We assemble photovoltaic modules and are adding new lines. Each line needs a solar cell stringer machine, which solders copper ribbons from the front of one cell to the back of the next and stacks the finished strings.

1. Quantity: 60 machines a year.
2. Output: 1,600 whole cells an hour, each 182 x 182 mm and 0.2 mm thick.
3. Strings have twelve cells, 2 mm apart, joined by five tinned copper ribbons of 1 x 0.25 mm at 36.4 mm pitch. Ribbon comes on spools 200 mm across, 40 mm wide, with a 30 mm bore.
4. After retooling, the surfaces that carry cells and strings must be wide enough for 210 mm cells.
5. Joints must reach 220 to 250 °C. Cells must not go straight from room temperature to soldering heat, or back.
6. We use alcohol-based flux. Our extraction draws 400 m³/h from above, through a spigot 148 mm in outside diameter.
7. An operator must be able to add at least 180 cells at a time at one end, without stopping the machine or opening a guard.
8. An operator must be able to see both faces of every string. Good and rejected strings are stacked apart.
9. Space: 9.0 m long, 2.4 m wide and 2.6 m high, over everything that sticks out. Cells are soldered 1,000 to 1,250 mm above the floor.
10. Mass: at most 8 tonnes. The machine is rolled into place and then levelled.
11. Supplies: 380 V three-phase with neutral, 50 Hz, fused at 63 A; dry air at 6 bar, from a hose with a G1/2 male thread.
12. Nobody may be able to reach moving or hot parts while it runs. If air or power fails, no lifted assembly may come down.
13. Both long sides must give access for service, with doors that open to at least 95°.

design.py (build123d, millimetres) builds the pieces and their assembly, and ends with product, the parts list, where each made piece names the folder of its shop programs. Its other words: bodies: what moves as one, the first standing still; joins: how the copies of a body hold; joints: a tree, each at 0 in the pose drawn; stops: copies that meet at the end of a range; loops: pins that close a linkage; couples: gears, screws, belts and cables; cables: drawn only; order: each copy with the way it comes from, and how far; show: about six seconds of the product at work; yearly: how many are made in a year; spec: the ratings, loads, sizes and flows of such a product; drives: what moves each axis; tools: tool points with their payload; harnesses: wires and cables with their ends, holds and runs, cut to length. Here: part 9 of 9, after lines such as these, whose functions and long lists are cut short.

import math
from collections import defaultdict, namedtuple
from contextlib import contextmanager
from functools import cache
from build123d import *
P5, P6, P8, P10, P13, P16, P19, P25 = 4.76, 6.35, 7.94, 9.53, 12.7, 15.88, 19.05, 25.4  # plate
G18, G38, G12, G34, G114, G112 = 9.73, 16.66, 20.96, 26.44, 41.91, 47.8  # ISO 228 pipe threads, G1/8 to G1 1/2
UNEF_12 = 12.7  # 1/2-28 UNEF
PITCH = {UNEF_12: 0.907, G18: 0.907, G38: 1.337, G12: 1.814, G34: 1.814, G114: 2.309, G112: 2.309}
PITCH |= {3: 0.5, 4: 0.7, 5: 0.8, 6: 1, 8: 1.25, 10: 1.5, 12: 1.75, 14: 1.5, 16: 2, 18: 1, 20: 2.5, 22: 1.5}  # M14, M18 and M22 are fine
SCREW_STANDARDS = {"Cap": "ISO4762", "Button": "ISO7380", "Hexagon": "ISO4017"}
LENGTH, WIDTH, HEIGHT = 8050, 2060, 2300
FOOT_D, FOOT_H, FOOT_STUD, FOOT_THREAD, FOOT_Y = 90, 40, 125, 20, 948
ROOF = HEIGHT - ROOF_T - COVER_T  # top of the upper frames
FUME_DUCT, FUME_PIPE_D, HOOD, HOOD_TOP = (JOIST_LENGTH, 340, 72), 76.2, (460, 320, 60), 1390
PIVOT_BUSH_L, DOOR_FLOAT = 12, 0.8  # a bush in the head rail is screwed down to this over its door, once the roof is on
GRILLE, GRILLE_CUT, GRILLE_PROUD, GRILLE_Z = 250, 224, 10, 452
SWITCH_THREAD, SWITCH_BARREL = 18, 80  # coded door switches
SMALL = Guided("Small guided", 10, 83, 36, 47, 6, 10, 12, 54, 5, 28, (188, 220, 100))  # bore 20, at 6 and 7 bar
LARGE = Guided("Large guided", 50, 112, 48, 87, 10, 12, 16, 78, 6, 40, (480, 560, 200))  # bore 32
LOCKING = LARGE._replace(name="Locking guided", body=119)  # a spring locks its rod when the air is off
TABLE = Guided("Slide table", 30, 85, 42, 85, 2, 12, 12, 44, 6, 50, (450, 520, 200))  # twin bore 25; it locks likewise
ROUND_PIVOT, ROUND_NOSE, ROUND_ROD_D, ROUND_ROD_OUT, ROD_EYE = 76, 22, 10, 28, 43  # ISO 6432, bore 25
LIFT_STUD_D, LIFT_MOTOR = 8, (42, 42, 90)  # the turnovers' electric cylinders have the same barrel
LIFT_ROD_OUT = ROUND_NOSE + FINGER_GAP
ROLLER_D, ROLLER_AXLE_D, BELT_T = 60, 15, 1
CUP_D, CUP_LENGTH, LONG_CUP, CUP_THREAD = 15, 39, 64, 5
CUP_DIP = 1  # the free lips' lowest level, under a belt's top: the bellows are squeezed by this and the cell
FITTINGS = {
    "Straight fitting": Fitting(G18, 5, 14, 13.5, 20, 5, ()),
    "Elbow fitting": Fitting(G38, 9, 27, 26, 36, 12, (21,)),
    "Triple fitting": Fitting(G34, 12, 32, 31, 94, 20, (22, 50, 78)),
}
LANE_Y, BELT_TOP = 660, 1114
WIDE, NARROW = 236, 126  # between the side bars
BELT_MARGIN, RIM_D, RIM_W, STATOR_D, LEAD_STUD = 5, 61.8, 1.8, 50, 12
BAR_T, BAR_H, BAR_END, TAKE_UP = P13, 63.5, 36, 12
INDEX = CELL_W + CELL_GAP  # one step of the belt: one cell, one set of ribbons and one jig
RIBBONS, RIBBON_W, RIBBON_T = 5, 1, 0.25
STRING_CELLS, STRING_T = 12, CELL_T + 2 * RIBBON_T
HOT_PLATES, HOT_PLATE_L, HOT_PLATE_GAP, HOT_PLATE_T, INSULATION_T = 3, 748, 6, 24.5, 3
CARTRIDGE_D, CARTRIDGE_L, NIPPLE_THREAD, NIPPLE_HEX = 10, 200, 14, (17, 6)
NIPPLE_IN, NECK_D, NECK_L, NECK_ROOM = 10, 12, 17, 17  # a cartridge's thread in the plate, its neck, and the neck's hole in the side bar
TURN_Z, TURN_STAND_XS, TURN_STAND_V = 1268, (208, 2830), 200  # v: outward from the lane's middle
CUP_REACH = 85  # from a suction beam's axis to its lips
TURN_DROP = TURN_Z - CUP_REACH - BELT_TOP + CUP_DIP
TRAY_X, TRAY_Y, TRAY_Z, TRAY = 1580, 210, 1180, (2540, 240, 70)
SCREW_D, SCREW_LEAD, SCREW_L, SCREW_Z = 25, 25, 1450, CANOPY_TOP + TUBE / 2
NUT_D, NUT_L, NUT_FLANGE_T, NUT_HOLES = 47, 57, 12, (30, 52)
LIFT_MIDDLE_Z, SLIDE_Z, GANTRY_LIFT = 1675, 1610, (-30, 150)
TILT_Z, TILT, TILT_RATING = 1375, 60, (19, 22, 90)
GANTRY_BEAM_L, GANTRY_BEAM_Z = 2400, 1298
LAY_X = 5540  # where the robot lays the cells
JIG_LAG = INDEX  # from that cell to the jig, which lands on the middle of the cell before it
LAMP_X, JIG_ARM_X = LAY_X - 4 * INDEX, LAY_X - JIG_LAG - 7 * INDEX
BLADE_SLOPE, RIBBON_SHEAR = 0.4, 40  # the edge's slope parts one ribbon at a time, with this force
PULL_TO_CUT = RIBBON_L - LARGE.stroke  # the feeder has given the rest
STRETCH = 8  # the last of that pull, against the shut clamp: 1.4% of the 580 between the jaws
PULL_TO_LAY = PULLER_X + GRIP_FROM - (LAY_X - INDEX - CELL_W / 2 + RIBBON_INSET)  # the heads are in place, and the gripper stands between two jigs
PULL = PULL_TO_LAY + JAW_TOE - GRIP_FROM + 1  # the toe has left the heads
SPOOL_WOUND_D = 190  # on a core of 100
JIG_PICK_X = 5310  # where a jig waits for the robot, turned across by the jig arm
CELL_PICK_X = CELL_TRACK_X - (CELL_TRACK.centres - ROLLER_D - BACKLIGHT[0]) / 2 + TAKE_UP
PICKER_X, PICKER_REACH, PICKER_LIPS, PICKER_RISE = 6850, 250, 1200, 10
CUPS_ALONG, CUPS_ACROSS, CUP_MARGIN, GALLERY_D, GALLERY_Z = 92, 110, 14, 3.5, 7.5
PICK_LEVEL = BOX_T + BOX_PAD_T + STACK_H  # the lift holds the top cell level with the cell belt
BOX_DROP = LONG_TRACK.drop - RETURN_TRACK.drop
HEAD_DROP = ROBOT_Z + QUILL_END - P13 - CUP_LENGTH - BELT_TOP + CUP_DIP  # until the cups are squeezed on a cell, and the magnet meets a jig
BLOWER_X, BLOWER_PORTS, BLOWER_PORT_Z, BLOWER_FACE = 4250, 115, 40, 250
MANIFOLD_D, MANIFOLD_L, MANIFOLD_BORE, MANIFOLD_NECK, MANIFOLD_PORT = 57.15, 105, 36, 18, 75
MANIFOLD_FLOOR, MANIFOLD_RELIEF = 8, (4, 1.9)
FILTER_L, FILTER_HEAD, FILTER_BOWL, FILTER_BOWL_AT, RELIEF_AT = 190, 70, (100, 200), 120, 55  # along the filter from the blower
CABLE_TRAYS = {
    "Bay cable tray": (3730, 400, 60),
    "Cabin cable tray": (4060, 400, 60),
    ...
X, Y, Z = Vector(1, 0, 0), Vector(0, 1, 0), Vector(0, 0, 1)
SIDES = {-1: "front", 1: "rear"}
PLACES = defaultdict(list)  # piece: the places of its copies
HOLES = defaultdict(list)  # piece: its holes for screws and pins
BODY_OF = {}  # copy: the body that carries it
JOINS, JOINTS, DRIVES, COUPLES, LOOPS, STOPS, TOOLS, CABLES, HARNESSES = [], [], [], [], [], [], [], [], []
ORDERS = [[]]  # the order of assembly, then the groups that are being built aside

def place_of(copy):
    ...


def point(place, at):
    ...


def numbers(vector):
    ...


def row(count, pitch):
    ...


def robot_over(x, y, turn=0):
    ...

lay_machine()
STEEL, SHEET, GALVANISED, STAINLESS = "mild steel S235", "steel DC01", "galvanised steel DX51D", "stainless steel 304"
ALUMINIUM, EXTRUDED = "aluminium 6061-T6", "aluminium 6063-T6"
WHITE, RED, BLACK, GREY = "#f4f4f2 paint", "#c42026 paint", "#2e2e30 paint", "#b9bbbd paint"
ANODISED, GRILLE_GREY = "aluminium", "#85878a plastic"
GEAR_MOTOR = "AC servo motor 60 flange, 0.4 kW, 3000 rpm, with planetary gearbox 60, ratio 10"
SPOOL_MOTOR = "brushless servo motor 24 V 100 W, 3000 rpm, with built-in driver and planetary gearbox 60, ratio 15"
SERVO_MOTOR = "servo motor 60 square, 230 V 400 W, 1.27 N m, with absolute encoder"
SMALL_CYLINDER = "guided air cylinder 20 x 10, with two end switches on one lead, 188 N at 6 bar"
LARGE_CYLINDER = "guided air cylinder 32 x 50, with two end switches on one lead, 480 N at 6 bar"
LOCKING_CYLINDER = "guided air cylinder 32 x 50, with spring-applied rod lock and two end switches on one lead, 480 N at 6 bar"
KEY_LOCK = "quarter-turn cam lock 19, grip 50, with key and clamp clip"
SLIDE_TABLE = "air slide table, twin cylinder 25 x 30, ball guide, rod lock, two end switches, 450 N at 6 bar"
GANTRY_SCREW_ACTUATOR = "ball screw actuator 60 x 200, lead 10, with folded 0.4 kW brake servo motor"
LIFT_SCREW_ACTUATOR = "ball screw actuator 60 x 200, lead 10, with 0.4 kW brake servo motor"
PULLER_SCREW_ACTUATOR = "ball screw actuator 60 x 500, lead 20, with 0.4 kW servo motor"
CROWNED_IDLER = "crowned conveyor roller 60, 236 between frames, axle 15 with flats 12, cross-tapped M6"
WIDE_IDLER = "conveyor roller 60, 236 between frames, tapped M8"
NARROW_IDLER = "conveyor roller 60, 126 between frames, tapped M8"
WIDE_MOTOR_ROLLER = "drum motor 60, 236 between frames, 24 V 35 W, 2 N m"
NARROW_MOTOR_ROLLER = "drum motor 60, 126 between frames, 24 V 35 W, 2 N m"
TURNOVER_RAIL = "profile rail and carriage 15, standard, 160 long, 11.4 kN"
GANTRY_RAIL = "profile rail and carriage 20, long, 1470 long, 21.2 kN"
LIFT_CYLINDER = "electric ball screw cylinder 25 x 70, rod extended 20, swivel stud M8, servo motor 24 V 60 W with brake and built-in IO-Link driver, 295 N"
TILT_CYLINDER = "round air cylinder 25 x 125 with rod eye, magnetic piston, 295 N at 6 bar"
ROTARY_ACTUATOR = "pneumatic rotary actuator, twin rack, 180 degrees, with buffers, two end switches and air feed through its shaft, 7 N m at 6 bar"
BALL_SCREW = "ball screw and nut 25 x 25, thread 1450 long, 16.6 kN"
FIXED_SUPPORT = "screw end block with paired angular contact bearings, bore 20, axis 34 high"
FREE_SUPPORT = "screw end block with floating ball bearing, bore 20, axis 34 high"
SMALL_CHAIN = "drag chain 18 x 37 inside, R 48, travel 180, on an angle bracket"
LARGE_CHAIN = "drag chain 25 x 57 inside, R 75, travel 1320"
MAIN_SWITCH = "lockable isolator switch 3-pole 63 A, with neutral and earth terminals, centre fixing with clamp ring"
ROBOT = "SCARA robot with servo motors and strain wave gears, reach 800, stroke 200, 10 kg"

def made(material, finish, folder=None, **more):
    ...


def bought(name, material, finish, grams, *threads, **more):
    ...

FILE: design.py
def male(d, z0, z1, pitch=None):
    return {"male": True, "d": d, "pitch": pitch or PITCH[d], "from": [0, 0, z0], "to": [0, 0, z1]}


def stud_of(piece):
    return male(FITTINGS[piece].thread, -FITTINGS[piece].stud, 0)


def female(d, start, end, pitch=None):
    return {"male": False, "d": d, "pitch": pitch or PITCH[d], "from": numbers(start), "to": numbers(end)}


def entry(piece):
    """A piece's entry in the product: a made one with its folder, a bought one with its tapped holes."""
    head, screw, size = piece.partition(" screw M")
    if screw:
        return {"bought": f"{SCREW_STANDARDS[head]} M{size}"}
    facts = dict(PIECES[piece])
    if "folder" in facts:
        facts["folder"] = facts["folder"] or piece.lower().replace(" ", "_")
    elif "threads" in facts:
        tapped = [female(h.d, h.at, Vector(h.at) + Vector(h.way) * h.depth) for h in HOLES[piece] if h.kind in ("tapped", "blind")]
        facts["threads"] = facts["threads"] + tapped
    return facts


BLOWER_THREADS = [female(G112, *((x, BLOWER_FACE - y, BLOWER_PORT_Z) for y in (0, MANIFOLD_NECK + 4))) for x in row(2, BLOWER_PORTS)]
FILTER_THREADS = (
    male(G112, -MANIFOLD_NECK, 0),
    female(G112, Z * FILTER_L, Z * (FILTER_L - MANIFOLD_NECK - 4)),
    female(G114, (0, FILTER_HEAD / 2, RELIEF_AT), (0, MANIFOLD_BORE / 2, RELIEF_AT)),
)
PIECES = {
    "Nut M8": {"bought": "ISO4032 M8"},
    "Nut M12": {"bought": "ISO4032 M12"},
    "Bay bottom tube": made(STEEL, WHITE),
    "Cabin bottom tube": made(STEEL, WHITE),
    "Bay top tube": made(STEEL, WHITE),
    "Cabin top tube": made(STEEL, WHITE),
    "Cross tube": made(STEEL, WHITE),
    "End cross tube": made(STEEL, WHITE),
    "Corner leg": made(STEEL, WHITE),
    "Inner leg": made(STEEL, WHITE),
    "Joint leg": made(STEEL, WHITE),
    "Bay foot bar": made(STEEL, WHITE),
    "Cabin foot bar": made(STEEL, WHITE),
    "Bay floor": made(SHEET, WHITE),
    "Cabin floor": made(SHEET, WHITE),
    "Bay sill": made(SHEET, WHITE),
    "Cabin sill": made(SHEET, WHITE),
    "End sill": made(SHEET, WHITE),
    "Bay deck": made(STEEL, WHITE),
    "Cabin deck": made(STEEL, WHITE),
    "Post": made(STEEL, WHITE),
    "Front corner post": made(STEEL, WHITE),
    "Rear corner post": made(STEEL, WHITE),
    "Post foot": made(STEEL, WHITE),
    "Bay beam": made(STEEL, WHITE),
    "Cabin beam": made(STEEL, WHITE),
    "End beam": made(STEEL, WHITE),
    "Joist": made(STEEL, WHITE),
    "Lamp beam": made(STEEL, WHITE),
    "Levelling foot": bought("levelling foot M20 x 125, base 90, 1500 kg, with lock nut", "zinc steel", "chrome", 900, male(FOOT_THREAD, FOOT_H, FOOT_H + FOOT_STUD)),
    "Castor": bought("heavy swivel castor 100 x 44, stem M20 x 15, 600 kg", "steel and nylon", "black plastic", 1900, male(FOOT_THREAD, 0, 15)),
    "Side fascia": made(SHEET, WHITE),
    "End fascia": made(SHEET, WHITE),
    "Bay roof": made(SHEET, WHITE),
    "Roof washer": bought("large or penny washer ISO7093 M5, 15 x 1, zinc steel", "mild steel", "zinc steel", 1.21),
    "Cabin roof": made(SHEET, WHITE),
    "Head rail": made(STEEL, WHITE),
    "Exhaust collar": made(STEEL, WHITE),
    "Corner cover": made(SHEET, WHITE),
    "Red strip": made(SHEET, RED),
    "Joint strip": made(SHEET, WHITE),
    "Front post cover": made(SHEET, WHITE),
    "Rear post cover": made(SHEET, WHITE),
    "End panel": made(SHEET, WHITE),
    "Bay rail": made(EXTRUDED, WHITE),
    "Cabin rail": made(EXTRUDED, WHITE),
    "End rail": made(EXTRUDED, WHITE),
    "Corner door": made(SHEET, WHITE),
    "Plain bay door": made(SHEET, WHITE),
    "Locking bay door": made(SHEET, WHITE),
    "Left wide door": made(SHEET, WHITE),
    "Right wide door": made(SHEET, WHITE),
    "Vented cabin door": made(SHEET, WHITE),
    "Locking cabin door": made(SHEET, WHITE),
    "Plain end door": made(SHEET, WHITE),
    "Locking end door": made(SHEET, WHITE),
    "Window door": made(SHEET, WHITE),
    "Panel door": made(SHEET, WHITE),
    "Slotted screen": made(SHEET, BLACK),
    "Red pane": made("acrylic", "red clear", "pane"),
    "Smoked pane": made("acrylic", "#47484a plastic", "pane"),
    "Short smoked pane": made("acrylic", "#47484a plastic"),
    "Pivot rod": made(STEEL, WHITE),
    "Long pivot rod": made(STEEL, WHITE),
    "Pivot bush": bought("slotted threaded bush 1/2-28 UNEF x 12, for a 5/16 shaft, with locking patch", "phosphor bronze", "nickel", 8, male(UNEF_12, 0, PIVOT_BUSH_L)),
    "Door handle": bought("flush swing handle 140 x 32, with clamp bracket", "zinc", "chrome", 190),
    "Key lock": bought(KEY_LOCK, "zinc", "chrome", 30),
    "Key lock cam": bought(KEY_LOCK, "steel", "chrome", 35),
    "Filter fan": bought("slim cabinet filter fan, cut-out 224, 180 m3/h, 230 V 35 W", "ABS V0", GRILLE_GREY, 1800),
    "Outlet filter": bought("slim cabinet outlet filter, cut-out 224", "ABS V0", GRILLE_GREY, 520),
    "Touch panel": bought("touch panel 13 inch, cut-out 297 x 187, 24 V 12 W, with clamp clips", "PC-ABS V0", "black plastic", 1700),
    "Long magnet strip": bought("magnetic door strip 20 x 3 x 3000, self-adhesive", "magnet, rubber-bonded", "black", 660),
    "Short magnet strip": bought("magnetic door strip 20 x 3 x 200, self-adhesive", "magnet, rubber-bonded", "black", 44),
    "Door switch": bought("coded magnetic safety door switch M18 x 1, two potential-free contacts, assured on 7 mm, 24 V, M12 socket", "brass", "red plastic", 90, male(SWITCH_THREAD, -SWITCH_BARREL, 0)),
    "Switch magnet": bought("coded actuating magnet 25 x 7, potted, self-adhesive", "magnet in PBT", "red plastic", 10),
    "End barrier": bought("single-beam safety light barrier M18 x 1, sender or receiver, 24 V", "brass", "black plastic", 60, male(SWITCH_THREAD, -35, 0)),
    "Light curtain": bought("light curtain bar, 30 mm resolution, 600 high, type 4, 24 V, on stand-off brackets", "aluminium", "#d8922a paint", 740),
    "Gear motor case": bought(GEAR_MOTOR, "aluminium and steel", GREY, 2500),
    "Gear motor shaft": bought(GEAR_MOTOR, "alloy steel 42CrMo4", "steel", 110),
    "Spool motor case": bought(SPOOL_MOTOR, "aluminium and steel", "black paint", 1750),
    "Spool motor shaft": bought(SPOOL_MOTOR, "alloy steel 42CrMo4", "steel", 110),
    "Servo motor case": bought(SERVO_MOTOR, "aluminium and steel", "black paint", 1200),
    "Servo motor shaft": bought(SERVO_MOTOR, "steel C45", "steel", 100),
    "Small guided cylinder": bought(SMALL_CYLINDER, "aluminium", ANODISED, 380),
    "Small guided plate": bought(SMALL_CYLINDER, "steel", "nickel", 270),
    "Large guided cylinder": bought(LARGE_CYLINDER, "aluminium", ANODISED, 1150),
    "Large guided plate": bought(LARGE_CYLINDER, "steel", "nickel", 850),
    "Locking guided cylinder": bought(LOCKING_CYLINDER, "aluminium", ANODISED, 1650),
    "Locking guided plate": bought(LOCKING_CYLINDER, "steel", "nickel", 1000),
    "Slide table cylinder": bought(SLIDE_TABLE, "aluminium", ANODISED, 950),
    "Slide table plate": bought(SLIDE_TABLE, "steel", "nickel", 900),
    "Gantry actuator": bought(GANTRY_SCREW_ACTUATOR, "aluminium and steel", ANODISED, 5200),
    "Gantry slider": bought(GANTRY_SCREW_ACTUATOR, "aluminium and steel", ANODISED, 600),
    "Lift actuator": bought(LIFT_SCREW_ACTUATOR, "aluminium and steel", ANODISED, 4800),
    "Lift slider": bought(LIFT_SCREW_ACTUATOR, "aluminium and steel", ANODISED, 600),
    "Puller actuator": bought(PULLER_SCREW_ACTUATOR, "aluminium and steel", ANODISED, 6100),
    "Puller slider": bought(PULLER_SCREW_ACTUATOR, "aluminium and steel", ANODISED, 600),
    "Bearing 6002 inner": {"bought": "BEARING 6002"},
    "Bearing 6002 outer": {"bought": "BEARING 6002"},
    "Bearing 6004 inner": {"bought": "BEARING 6004"},
    "Bearing 6004 outer": {"bought": "BEARING 6004"},
    "Suction cup": bought("bellows suction cup 15 mm, silicone, on a sprung stem, M5 male, 6 N", "brass", "nickel", 9, male(CUP_THREAD, 0, 5)),
    "Long suction cup": bought("bellows suction cup 15 mm, silicone, on a long sprung stem, M5 male, 6 N", "brass", "nickel", 14, male(CUP_THREAD, 0, 5)),
    "End washer": bought("wide washer 5.3 x 20 x 1.5", "steel", "zinc steel", 3),
    "Electromagnet": bought("permanent electromagnet 40 x 20, energised to release, stud M8, 24 V 6 W, 120 N without current", "steel", "nickel", 150, male(8, 0, 10)),
    "Angle bracket": made(STEEL, GREY),
    "Lift bracket": made(STEEL, GREY),
    "Conveyor stand": made(STEEL, GREY),
    "Outfeed motor bar": made(ALUMINIUM, ANODISED),
    "Outfeed bearing bar": made(ALUMINIUM, ANODISED),
    "Solder motor bar": made(ALUMINIUM, ANODISED),
    "Solder bearing bar": made(ALUMINIUM, ANODISED),
    "Outfeed bed": made(EXTRUDED, ANODISED),
    "Drive roller": made(ALUMINIUM, ANODISED),
    "Roller lagging": made("silicone", "light grey plastic"),
    "Crowned idler axle": bought(CROWNED_IDLER, "steel", "zinc steel", 370),
    "Crowned idler shell": bought(CROWNED_IDLER, "steel", "zinc steel", 780),
    "Lock plate": made(STAINLESS, "stainless steel"),
    "Belt spring": bought("die spring medium duty, hole 12.5, rod 6.3, 25 long, 30 N/mm", "spring steel", "blue", 8),
    "Wide idler axle": bought(WIDE_IDLER, "steel", "zinc steel", 330),
    "Wide idler shell": bought(WIDE_IDLER, "steel", "zinc steel", 780),
    "Wide motor roller axle": bought(WIDE_MOTOR_ROLLER, "steel", "zinc steel", 1100, male(8, -WIDE / 2 - LEAD_STUD, -WIDE / 2)),
    "Wide motor roller shell": bought(WIDE_MOTOR_ROLLER, "steel", "zinc steel", 780),
    "Narrow idler axle": bought(NARROW_IDLER, "steel", "zinc steel", 180),
    "Narrow idler shell": bought(NARROW_IDLER, "steel", "zinc steel", 460),
    "Narrow motor roller axle": bought(NARROW_MOTOR_ROLLER, "steel", "zinc steel", 800, male(8, -NARROW / 2 - LEAD_STUD, -NARROW / 2)),
    "Narrow motor roller shell": bought(NARROW_MOTOR_ROLLER, "steel", "zinc steel", 460),
    "Outfeed belt": bought("conveyor belt 226 x 1, endless, 6170 long, polyurethane on polyester fabric", "rubber PU", "#2f6a3c plastic", 1600),
    "Solder belt": bought("conveyor belt 226 x 1, endless, 4890 long, perforated PTFE glass cloth", "PTFE", "#a88a5a plastic", 1700, flexible=True),
    "Long track belt": bought("conveyor belt 226 x 1, endless, 1625 long, polyurethane on polyester fabric", "rubber PU", "#e8e6dc plastic", 425),
    "Jig track belt": bought("conveyor belt 226 x 1, endless, 1985 long, polyurethane on polyester fabric", "rubber PU", "#e8e6dc plastic", 520),
    "Cell track belt": bought("conveyor belt 226 x 1, endless, 1385 long, translucent polyurethane on polyester fabric", "rubber PU", "#f2f4f6 plastic", 360),
    "Return track belt": bought("conveyor belt 116 x 1, endless, 1625 long, polyurethane on polyester fabric", "rubber PU", "#e8e6dc plastic", 220),
    "Lift track belt": bought("conveyor belt 116 x 1, endless, 550 long, polyurethane on polyester fabric", "rubber PU", "#e8e6dc plastic", 75),
    "Long track side": made(SHEET, "zinc steel"),
    "Jig track side": made(SHEET, "zinc steel"),
    "Jig nest": made(SHEET, "zinc steel"),
    "Box tunnel": made(SHEET, "zinc steel"),
    "Box stop": made(SHEET, "zinc steel"),
    "Cell track side": made(SHEET, "zinc steel"),
    "Backlight": bought("LED backlight panel 204 x 236, red, 24 V 18 W", "aluminium", "black paint", 1500),
    "Return track frame": made(SHEET, "zinc steel"),
    "Lift track frame": made(SHEET, "zinc steel"),
    "Hot plate": made(ALUMINIUM, "dark grey aluminium"),
    "Insulating strip": made("GPO-3 laminate", "red plastic"),
    "Cartridge heater": bought("screw-in cartridge heater 10 x 200, M14 x 1.5, 230 V 630 W, with earth lead, type K thermocouple and thermal fuse", STAINLESS, "stainless steel", 95, male(NIPPLE_THREAD, -NIPPLE_IN, 0)),
    "Cell string": bought("string of 12 cells 182 x 182", "silicon", "#16224e plastic", 195, prop=True),
    "Turnover foot": made(STEEL, GREY),
    "Turnover upright": made(STEEL, GREY),
    "Turnover gusset": made(STEEL, GREY),
    "Cylinder lug": made(STEEL, GREY),
    "Turnover rail": bought(TURNOVER_RAIL, "bearing steel", "ground steel", 230),
    "Turnover rail block": bought(TURNOVER_RAIL, "bearing steel", "ground steel", 180),
    "Lift cylinder": bought(LIFT_CYLINDER, "stainless steel 304 and aluminium", ANODISED, 950, male(ROUND_NOSE, 0, ROUND_NOSE)),
    "Lift cylinder rod": bought(LIFT_CYLINDER, "stainless steel", "chrome", 127, male(LIFT_STUD_D, LIFT_ROD_OUT, LIFT_ROD_OUT + 16)),
    "Actuator arm": made(ALUMINIUM, ANODISED),
    "Bearing arm": made(ALUMINIUM, ANODISED),
    "Rotary actuator": bought(ROTARY_ACTUATOR, "aluminium", "#e4e4e6 paint", 3300),
    "Rotary actuator shaft": bought(ROTARY_ACTUATOR, "steel C45", "steel", 230),
    "Turnover beam": made(EXTRUDED, ANODISED),
    "Drive journal": made(ALUMINIUM, ANODISED),
    "Idle journal": made(ALUMINIUM, ANODISED),
    "Twin suction cup": bought("twin holder for 40 profile with two bellows suction cups 15 mm, silicone, hollow screw M5, 12 N", "aluminium", ANODISED, 70, male(CUP_THREAD, -7, 0)),
    "Tray post foot": made(STEEL, GREY),
    "Tray post": made(STEEL, GREY),
    "Tray cradle": made(STEEL, GREY),
    "String tray": made(STAINLESS, "stainless steel"),
    "Tray buffer": made("foam", "black"),
    "Sensor post": made(STEEL, GREY),
    "String sensor": bought("laser contrast sensor M18 x 1, spot 0.5 at 35, 10 kHz, 24 V", "brass", "nickel", 60, male(SWITCH_THREAD, -12, 0)),
    "Guard frame": made(STAINLESS, "stainless steel"),
    "Guard pane": made("acrylic", "clear"),
    "Camera plate": made(STEEL, WHITE),
    "Camera": bought("industrial camera 12 MP with lens, GigE, 24 V 4 W", "aluminium", "black paint", 420),
    "Inspection lamp": bought("LED bar light 1000 x 60, 24 V 42 W", "aluminium", "#d6c25e paint", 2300),
    "Rail beam": made(STEEL, WHITE),
    "Screw beam": made(STEEL, WHITE),
    "Rail pad": made(STEEL, WHITE),
    "Fixed support pad": made(STEEL, WHITE),
    "Free support pad": made(STEEL, WHITE),
    "Motor plate": made(STEEL, WHITE),
    "Gantry rail": bought(GANTRY_RAIL, "bearing steel", "ground steel", 3230),
    "Gantry rail block": bought(GANTRY_RAIL, "bearing steel", "ground steel", 390),
    "Ball screw": bought(BALL_SCREW, "bearing steel", "bright steel", 5400, male(SCREW_D, 0, SCREW_L, SCREW_LEAD)),
    "Ball nut": bought(BALL_SCREW, "bearing steel", "grey steel", 658, female(SCREW_D, (0, 0, -NUT_FLANGE_T), (0, 0, NUT_L - NUT_FLANGE_T), SCREW_LEAD)),
    "Fixed support": bought(FIXED_SUPPORT, "steel C45", "blackened steel", 1035),
    "Fixed support bearing": bought(FIXED_SUPPORT, "bearing steel", "ground steel", 123),
    "Free support": bought(FREE_SUPPORT, "steel C45", "blackened steel", 686),
    "Free support bearing": bought(FREE_SUPPORT, "bearing steel", "ground steel", 70),
    "Jaw coupling": bought("jaw coupling 19, 40 x 66, clamp hubs 14 and 17, 17 N m", "aluminium", ANODISED, 190),
    "Screw buffer": bought("ring buffer 50 x 32 x 20, polyurethane 90 Shore A", "rubber PU", "#d8a520 plastic", 28),
    "Limit switch": bought("inductive limit switch M18 x 1, for all metals, 8 mm, NC, 24 V", "brass", "nickel", 60, male(SWITCH_THREAD, -35, 0)),
    "Nut bracket": made(ALUMINIUM, "black aluminium"),
    "Gantry bridge": made(EXTRUDED, ANODISED),
    "Hanger top": made(STEEL, GREY),
    "Hanger plate": made(STEEL, GREY),
    "Hanger gusset": made(STEEL, GREY),
    "Slide plate": made(ALUMINIUM, ANODISED),
    "Gantry crossbar": made(ALUMINIUM, ANODISED),
    "Gantry arm": made(ALUMINIUM, ANODISED),
    "Tilt bush": bought("sintered bronze bush 15 x 21 x 15", "sintered bronze", "bronze", 17),
    "Tilt stop pin": bought("hardened dowel pin 8 m6 x 36", "steel", "ground steel", 14),
    "Tilt shaft": made("stainless steel 303", "ground steel"),
    "Tilt crank": made(ALUMINIUM, ANODISED),
    "Cylinder stud": made("stainless steel 303", "stainless steel"),
    "Crank pin": made("stainless steel 303", "stainless steel"),
    "Tilt cylinder": bought(TILT_CYLINDER, "stainless steel 304 and aluminium", ANODISED, 230),
    "Tilt cylinder rod": bought(TILT_CYLINDER, "stainless steel", "chrome", 220),
    "Gantry beam": made(EXTRUDED, ANODISED),
    "Beam cap": made(ALUMINIUM, ANODISED),
    "Vacuum ejector": bought("multistage vacuum ejector 200 L/min with valve and switch, and a 5/3 valve with twin outlets, 24 V", "PBT-GF30", "black plastic", 390),
    "Bridge module": bought("fieldbus module, 8 in, 8 out, M12, 24 V", "PBT-GF30", "black plastic", 620),
    "Bridge duct": bought("cable duct 100 x 40 x 720", "PVC", "black plastic", 530),
    "Lift chain": bought(SMALL_CHAIN, "PA6-GF30", "black plastic", 180),
    "Lift chain end": bought(SMALL_CHAIN, "PA6-GF30", "black plastic", 80),
    "Travel chain": bought(LARGE_CHAIN, "PA6-GF30", "black plastic", 1350),
    "Travel chain end": bought(LARGE_CHAIN, "PA6-GF30", "black plastic", 300),
    "Chain driver": made(GALVANISED, "zinc steel"),
    "String cutter frame": made(ALUMINIUM, ANODISED),
    "Ribbon cutter frame": made(ALUMINIUM, ANODISED),
    "Blade": made("tool steel O1", "ground steel"),
    "Anvil": made("tool steel O1", "ground steel"),
    "Blade keeper": made(ALUMINIUM, ANODISED),
    "Upper jaw": made(ALUMINIUM, ANODISED),
    "Jaw pad": made("rubber PU", "#d8a520 plastic"),
    "Lower jaw": made("tool steel O1", "blackened steel"),
    "Gripper jaw": made("tool steel O1", "blackened steel"),
    "Stub guide": made(ALUMINIUM, "dark grey aluminium"),
    "Stub guide lid": made(STAINLESS, "stainless steel"),
    "Tail chute": made(ALUMINIUM, "dark grey aluminium"),
    "Clamp frame": made(ALUMINIUM, ANODISED),
    "Puller arm": made(ALUMINIUM, ANODISED),
    "Puller bracket": made(STEEL, GREY),
    "Lamp arm": made(ALUMINIUM, ANODISED),
    "Lamp box": made(STAINLESS, "stainless steel"),
    "Reflector": made(STAINLESS, "chrome"),
    "Infrared lamp": bought("short-wave quartz heating lamp 11 x 355, 235 V 1000 W, ceramic caps with 4.8 tabs", "quartz glass", "#ffb060 plastic", 41),
    "Lamp fan": bought("all-metal fan 80 x 25, 24 V 4 W", "aluminium", "black paint", 190),
    "Pyrometer": bought("pyrometer head M18 x 1, 8 to 14 um, spot 6 at 90, 0 to 500 C, for 180 C ambient, 24 V", STAINLESS, "stainless steel", 80, male(SWITCH_THREAD, -24, 0)),
    "Fume duct": made(SHEET, WHITE),
    "Fume pipe": made(STEEL, WHITE),
    "Exhaust pipe": made(STEEL, WHITE),
    "Exhaust hose": bought("wired silicone hose 38 x 44, 920 long, 200 C", "silicone", "#b5482e plastic", 520),
    "Hose clip": bought("worm-drive hose clip DIN 3017, band 12, 32 to 50", STAINLESS, "stainless steel", 25),
    "Fume hood": made(SHEET, WHITE),
    "Bath trough": made(STAINLESS, "stainless steel"),
    "Bath cheek": made(STAINLESS, "stainless steel"),
    "Drain cheek": made(STAINLESS, "stainless steel"),
    "Drip tray": made(STAINLESS, "stainless steel"),
    "Drain cock": bought("drain cock G1/8 with hose tail 8, PTFE seals", STAINLESS, "stainless steel", 40, male(G18, -P5, 0)),
    "Bath rod": made(STAINLESS, "chrome"),
    "Dip bar": made(STAINLESS, "chrome"),
    "Bath lid": made(STAINLESS, "stainless steel"),
    "Front spool panel": made(STEEL, GREY),
    "Rear spool panel": made(STEEL, GREY),
    **{f"Spool spindle {k + 1}": made(ALUMINIUM, ANODISED) for k in range(RIBBONS)},
    "Ribbon spool": bought("spool 200 x 40, bore 30, with 5 kg of tinned copper ribbon 1 x 0.25", "copper", "tin", 5300, prop=True),
    "Knurled nut": {"bought": "DIN466 M10"},
    "Dancer arm": made("brass C360", "brass"),
    "Dancer sensor": bought("inductive sensor M18 x 1, flush, for all metals, analogue 0 to 10 V, 24 V", "brass", "nickel", 50, male(SWITCH_THREAD, -P6, 0)),
    "Shoulder screw": bought("shoulder screw 8 x 10, M6", "steel", "blackened steel", 11, male(6, -9, 0)),
    "Plate shoulder screw": bought("shoulder screw 6 x 16, M5", "steel", "blackened steel", 7, male(5, -8, 0)),
    "Guide pin": made(STAINLESS, "stainless steel"),
    "Guide roller": made("acetal (POM)", "white plastic"),
    "Jig frame": made("stainless steel 430", "stainless steel"),
    "Jig comb": made("stainless spring steel 301", "stainless steel", flexible=True),
    "Cell box": made("aluminium 5052-H32", ANODISED),
    "Box pad": made("foam", "black"),
    "Cell stack": bought("stack of 210 cells 182 x 182", "silicon", "#16224e plastic", 3240, prop=True),
    "Reject bin": made(STAINLESS, "stainless steel"),
    "Lift shelf": made(STEEL, "zinc steel"),
    "Stack sensor": bought("laser sensor M18 x 1 with background suppression, 150 mm, 24 V", "brass", "nickel", 60, male(SWITCH_THREAD, -12, 0)),
    "Air nozzle": bought("flat jet air nozzle 10 x 80, bulkhead M14 x 1.5, push-in 6", "brass", "nickel", 60, male(NIPPLE_THREAD, -P10, 0)),
    "Picker hanger": made(STEEL, WHITE),
    "Picker bracket": made("aluminium 5052-H32", ANODISED),
    "Picker plate": made(ALUMINIUM, ANODISED),
    "Pedestal foot": made(STEEL, WHITE),
    "Pedestal tube": made(STEEL, WHITE),
    "Pedestal top": made(STEEL, WHITE),
    "Robot base": bought(ROBOT, "aluminium", WHITE, 9500),
    "Robot inner arm": bought(ROBOT, "aluminium", WHITE, 5000),
    "Robot outer arm": bought(ROBOT, "aluminium", WHITE, 7000),
    "Robot spline nut": bought(ROBOT, "bearing steel", "ground steel", 500),
    "Robot quill": bought(ROBOT, "bearing steel", "ground steel", 1400),
    "Robot head": made(ALUMINIUM, ANODISED),
    "Motor shelf": made(ALUMINIUM, ANODISED),
    "Jig arm": made(ALUMINIUM, "black aluminium"),
    "Power backplate": made(GALVANISED, "zinc steel"),
    "Drive backplate": made(GALVANISED, "zinc steel"),
    **dict.fromkeys(CABLE_TRAYS, made(SHEET, WHITE)),
    "Fuse board": made("FR4", "green plastic"),
    "Board holder": bought("circuit board holder for 35 mm rail, for boards 140 x 100", "PA6 V0", "green plastic", 110),
    "End stop": bought("screw-on end clamp for 35 mm rail", "PA6 V0", "grey plastic", 15),
    "Earth stud": {"bought": "ISO4762 M6x10"},
    "Straight fitting": bought("push-in fitting G1/8, hose 8", "brass", "nickel", 14, stud_of("Straight fitting")),
    "Elbow fitting": bought("push-in swivel elbow G3/8, hose 16, FKM seals", "brass", "nickel", 120, stud_of("Elbow fitting")),
    "Triple fitting": bought("push-in triple swivel elbow G3/4, hose 16", "brass", "nickel", 380, stud_of("Triple fitting")),
    "Suction manifold": made(ALUMINIUM, ANODISED, threads=[male(G112, -MANIFOLD_NECK, -MANIFOLD_RELIEF[0])]),
    "Panel duct": bought("wiring duct 60 x 60 x 1100", "PVC", "grey plastic", 600),
    "Top hat rail": bought("DIN rail 35 x 7.5, 1190 long", "steel", "zinc steel", 390),
    "Main breaker": bought("main circuit breaker for 35 mm rail, three poles, 400 V 50 A, with neutral and earth terminals", "PA6-GF30 V0", "light grey plastic", 480),
    "Branch breakers": bought("circuit breakers, ten poles C16 and two C6, 400 V, on a split busbar, with neutral and earth bars", "PA6-GF30 V0", "light grey plastic", 1050),
    "Contactor": bought("contactor 3-pole 65 A, coil 24 V DC", "PA6-GF30 V0", "light grey plastic", 555),
    "Power supply": bought("rail power supply 24 V 40 A 960 W", "aluminium", ANODISED, 1500),
    "Safety relay": bought("safety relay with contact module, 12 in, 4 out, three doubled force-guided contacts 8 A, 90 wide, 24 V", "PC V0", "yellow plastic", 620),
    "Controller": bought("motion PLC with nine bus and PoE ports, two CAN ports, RS-485, 32 in, 32 out, 24 V", "PC V0", "dark grey plastic", 1100),
    "Heater regulator": bought("thyristor heater regulator, 11 channels, three-phase 400 V 16 A, with pyrometer input and over-temperature cut-out", "PC V0", "dark grey plastic", 1500),
    "Terminal row": bought("row of 28 rail terminals 4 mm2, with earth terminals", "PA6 V0", "grey plastic", 300),
    "Servo drive": bought("servo drive, three axes of 0.4 kW, 230 V, with safe torque off", "PC-ABS V0", "dark grey plastic", 2600),
    "Robot controller": bought("robot controller, four axes, 230 V 2.4 kVA", "steel", "dark grey paint", 9000),
    "Suction blower": bought("side channel blower 0.85 kW, 145 m3/h, 160 mbar, G1 1/2", "aluminium", "grey paint", 15000, *BLOWER_THREADS),
    "Suction filter": bought("in-line vacuum filter G1 1/2 with union, 5 um polyester cartridge, 150 m3/h", "aluminium", "black paint", 2100, *FILTER_THREADS),
    "Relief valve": bought("vacuum relief valve G1 1/4 with screen, set to 100 mbar, 150 m3/h", "aluminium", ANODISED, 420, male(G114, -14, 0)),
    "Outlet elbow": bought("swivel elbow G1 1/2 with hose tail 38", "aluminium", ANODISED, 230, male(G112, -MANIFOLD_NECK, 0)),
    "Valve island": bought("solenoid valve island, 17 stations with ejectors and IO-Link sockets, fieldbus, separate 24 V for logic and loads", "aluminium", ANODISED, 2900),
    "Air service unit": bought("air service unit G1/2, filter-regulator, dump valve and pressure switch, 3000 L/min", "aluminium", "grey paint", 1400),
    "Main switch": bought(MAIN_SWITCH, "PA6-GF30 V0", "red plastic", 120),
    "Main switch block": bought(MAIN_SWITCH, "PA6-GF30 V0", "dark grey plastic", 380),
    "Mains gland": bought("cable gland M32 with clamp nut", "PA6", "black plastic", 45),
    "Air inlet": bought("bulkhead socket G1/2 to push-in 12, with clamp nut", "brass", "nickel", 110, female(G12, (0, 0, 16), (0, 0, 2))),
    "Stop button": bought("emergency stop button 22 mm, 40 mm head, twist release, 2 NC, with clamp ring", "PA6", "red plastic", 60),
    "Stop box": bought("emergency stop button in a slim box 40 x 110, twist release, 2 NC, with lead", "PA6", "red plastic", 140),
    "Signal lamp": bought("three-colour signal lamp 70 with buzzer, 24 V, with clamp ring", "PC", "#e0a020 plastic", 90),
}


def lanes(**values):
    """The same values for a joint of each lane."""
    return {f"{side} {name.replace('_', ' ')}": value for side in SIDES.values() for name, value in values.items()}


def suction(source, target, bore):
    return {"of": "air", "in": numbers(source), "out": numbers(target), "bore": bore}


PLATE_HEATS = 80, 160, 120  # cooling, soldering and preheating
HEATS = {f"Cartridge heater-{k + 1}": PLATE_HEATS[k // 2 % 3] for k in range(len(PLACES["Cartridge heater"]))}
HEATS |= {f"Infrared lamp-{k + 1}": 800 for k in range(len(PLACES["Infrared lamp"]))}  # the quartz, during a pulse
CUTS = lanes(ribbon_cutter=RIBBON_SHEAR, string_cutter=RIBBON_SHEAR)
FLOWS = [
    suction(*(point(place_of("Hot plate-2"), at) for at in (Z * (HOT_PLATE_T / 2 - 3), X * (WIDE + BAR_T) / 2)), 6),
    suction(*(point(place_of("Robot head-1"), (x, CUPS_ACROSS / 2, z)) for x, z in ((-CUPS_ALONG / 2, -15), (CUPS_ALONG / 2 + CUP_MARGIN - 2, GALLERY_Z))), 1.5),
    suction((LAMP_X, -LANE_Y, HOOD_TOP + 10), (LAMP_X, 0, ROOF - 10), 60),
]
BELT_STEP = round(360 * INDEX / (math.pi * (ROLLER_D + BELT_T)), 1)
SPOOL_TURN = lanes(**{f"spool_{k + 1}": round(360 * PULL_TO_CUT / (math.pi * SPOOL_WOUND_D)) for k in range(RIBBONS)})
HANDOVER = TURN_Z + 2 * CUP_REACH + 1 - GANTRY_BEAM_Z  # the gantry's lift where its cups meet the turnover's
PICK = BELT_TOP + 1 - PICKER_LIPS
TOUCH = CUP_DIP + STRING_T  # short of the stroke's end, where the lips meet a string
HEAD_DOWN, HEAD_UP = {"robot quill": TOUCH - HEAD_DROP}, {"robot quill": 0}
CROSSING = robot_over(JIG_PICK_X, 0)  # the robot changes sides with its elbow folded, clear of the exhaust pipe


def beat(seconds, *values):
    return {"move": {name: value for some in values for name, value in some.items()}, "seconds": seconds}


def let_go(side):
    """With the jig on the ribbons, a gripper opens, backs off their heads and rises."""
    return beat(0.1, {f"{side} gripper": 0}), beat(0.1, {f"{side} puller": -PULL}), beat(0.3, HEAD_UP, {f"{side} puller lift": 0})


# One cycle: ribbons are drawn, stretched, cut and carried onto the last cell. Each puller holds its heads there until the robot has
# brought a cell and a jig; it then returns over the jig for the next stubs, the belt steps and the lamps solder.
# The robot takes the jig first, as a cell under its head would meet the nest; at the cell belt the jig hangs beside the track.
# Meanwhile a string is turned over and stacked.
SHOW = [
    beat(
        0.8,
        lanes(gripper=SMALL.stroke, lamp_lift=LOCKING.stroke, turnover=180),
        robot_over(JIG_PICK_X, -JIG_LAG, -90),
        {"gantry lift": GANTRY_LIFT[1], "box lift": -PICK_LEVEL, "picker lift": PICK, "jig lift": LOCKING.stroke},
    ),
    beat(0.6, lanes(puller=STRETCH - PULL_TO_CUT, feeder=LARGE.stroke, turnover_lift=TOUCH - TURN_DROP), SPOOL_TURN, HEAD_DOWN, {"picker lift": 0, "jig swing": -90}),
    beat(0.5, lanes(clamp=SMALL.stroke, turnover_lift=0), HEAD_UP, {"picker turn": 180, "jig lift": 0, "cell belt": 360}),
    beat(0.8, lanes(puller=-PULL_TO_CUT, turnover=0), robot_over(CELL_PICK_X, 0, 90), {"picker lift": PICK, "jig lift": LOCKING.stroke}),
    beat(1.1, lanes(ribbon_cutter=SMALL.stroke), HEAD_DOWN, {"gantry travel": -LANE_Y - TRAY_Y, "picker lift": 0, "jig swing": 0}),
    beat(0.4, lanes(puller=-PULL_TO_LAY, ribbon_cutter=0), HEAD_UP, {"gantry lift": HANDOVER, "jig lift": 0, "box lift": -BOX_DROP}),
    beat(0.5, CROSSING),
    beat(0.6, lanes(puller_lift=-TABLE.stroke), robot_over(LAY_X, LANE_Y), {"gantry lift": GANTRY_LIFT[1], "jig return": -360, "lift track": -360, "box return": -360}),
    beat(0.8, HEAD_DOWN, {"gantry travel": -2 * TRAY_Y, "gantry tilt": TILT, "box lift": 0}),
    *let_go("rear"),
    beat(0.2, CROSSING),
    beat(0.7, robot_over(LAY_X, -LANE_Y), {"rear puller": 0, "gantry travel": 0, "gantry tilt": 0, "lift track": 0, "box feed": 360}),
    beat(0.4, HEAD_DOWN, {"gantry lift": 0}),
    *let_go("front"),
    beat(0.6, lanes(puller=0, solder_belt=BELT_STEP, outfeed_belt=BELT_STEP)),
    beat(0.3, lanes(feeder=0, lamp_lift=0)),
    {"light": True, "seconds": 0.4},
    beat(0.2, lanes(string_cutter=SMALL.stroke, gripper=SMALL.stroke)),
    beat(0.2, lanes(string_cutter=0, clamp=0)),
]

product = {
    "name": "Solar cell stringer",
    "yearly": 60,
    "pieces": {piece: entry(piece) for piece in PLACES},
    "bodies": {body: [copy for copy in BODY_OF if BODY_OF[copy] == body] for body in ["frame", *(j["moves"] for j in JOINTS)]},
    "joins": JOINS,
    "joints": JOINTS,
    "stops": STOPS,
    "loops": LOOPS,
    "couples": COUPLES,
    "drives": DRIVES,
    "tools": TOOLS,
    # Supplies
    #   380 V three-phase with neutral and earth: mains gland, main switch, 50 A main breaker (5 x 16 mm2, 40 A at full load), an earth stud in each base.
    #   Behind both contactors, 16 A a branch (2.5 mm2): each heater regulator on three phases; on 230 V each pair of servo
    #   drives, the robot's controller and the blower.
    #   Ahead of the contactors, 230 V 6 A (3 x 0.75): the power supply, and by the terminal row the eight filter fans.
    #   24 V 40 A from the power supply to the fuse board (6 mm2). Its channels (2 x 1): 1 backlight, 2 and 3 inspection lamps,
    #   4 and 5 spare, 6 touch panel, 7 safety relay and the bus nodes' logic, 8 the controller's logic, 11 the drives' logic and brakes.
    #   Through the safety relay's contacts: 9 the controller's outputs (drum motors), 10 its CAN ports (spool motors),
    #   12 the valves of both islands and the gantry, and the turnovers' electric cylinders (4 x 1).
    #   Air at 6 bar: inlet, service unit with dump valve (hose 12), both valve islands (10), the gantry's ejector (8).
    #   Fume: the works' extraction draws 400 m3/h from the roof's collar, through the duct and both hoods.
    # Loads
    #   Servo drive 1: both outfeed belts, gantry travel. 2: both solder belts, gantry lift. 3: both pullers, jig swing.
    #   4: picker lift, picker turn, box lift. Each motor has a screened 4 x 0.75 cable (6 x 0.75 with a brake) and an encoder cable.
    #   The gantry's cables and hose run in the travel and lift chains. Drive 1 reads its two limit switches, drive 4 the stack sensor.
    #   Robot controller: the robot, by its maker's two cables. The head's magnet and vacuum take the robot's user lines.
    #   Heater regulators, one a lane, on the controller's RS-485: five lamps (4.3 A each, PTFE 1 mm2 in a conduit) ruled by the
    #   lamp box's pyrometer, and six earthed cartridges with their thermocouples and thermal fuses (2.8 A each, PTFE 5 x 0.75).
    #   Controller's ports (Cat6): drives, robot controller, valve islands, bridge module, three cameras, touch panel.
    #   Its CAN ports (screened 4 x 0.75): the five spool motors of each lane; each motor reads its dancer's sensor.
    #   Its inputs and outputs: five drum motors (4 x 0.34), lamp fans and both magnets (0.25), string sensors, signal lamp,
    #   the safety relay's status (0.25).
    #   Bridge module: the gantry's ejector, vacuum switch and tilt valve. Valve islands: all other cylinders, the cups and the air nozzle (hoses 6 and 4);
    #   their sockets read the end switches of each guided cylinder and rotary actuator (4 x 0.25), and run the electric cylinders (5 x 0.5).
    #   Both magnets are permanent, and take current only to let go: a safety stop drops no jig.
    #   Blower: each hot plate's grooves (hose 16), manifold, filter and relief valve; it blows into the fume duct (hose 38).
    #   Safety relay (4 x 0.25): three stop buttons, light curtains, end barrier, and the twelve door switches in series on the terminal row;
    #   it drops both contactors, the 24 V of all valves and small motors, and the dump valve, whose pressure switch it reads.
    "cables": CABLES,  # the ribbons
    "harnesses": HARNESSES,
    "order": ORDERS[0],
    "show": SHOW,
    "spec": {
        "size": [LENGTH, WIDTH + 2 * GRILLE_PROUD, HEIGHT],
        "grams": 7_000_000,
        "volts": 380,
        "watts": 20_000,
        "bar": 6,
        "mates": [["Air inlet-1", "G1/2"]],
        "hot": HEATS,
        "work": [{"drive": name, "by": "fluid", "out": name, "travel": SMALL.stroke, "newtons": force, "rated": SMALL.rating[0]} for name, force in CUTS.items()],
        "flows": FLOWS,
    },
}
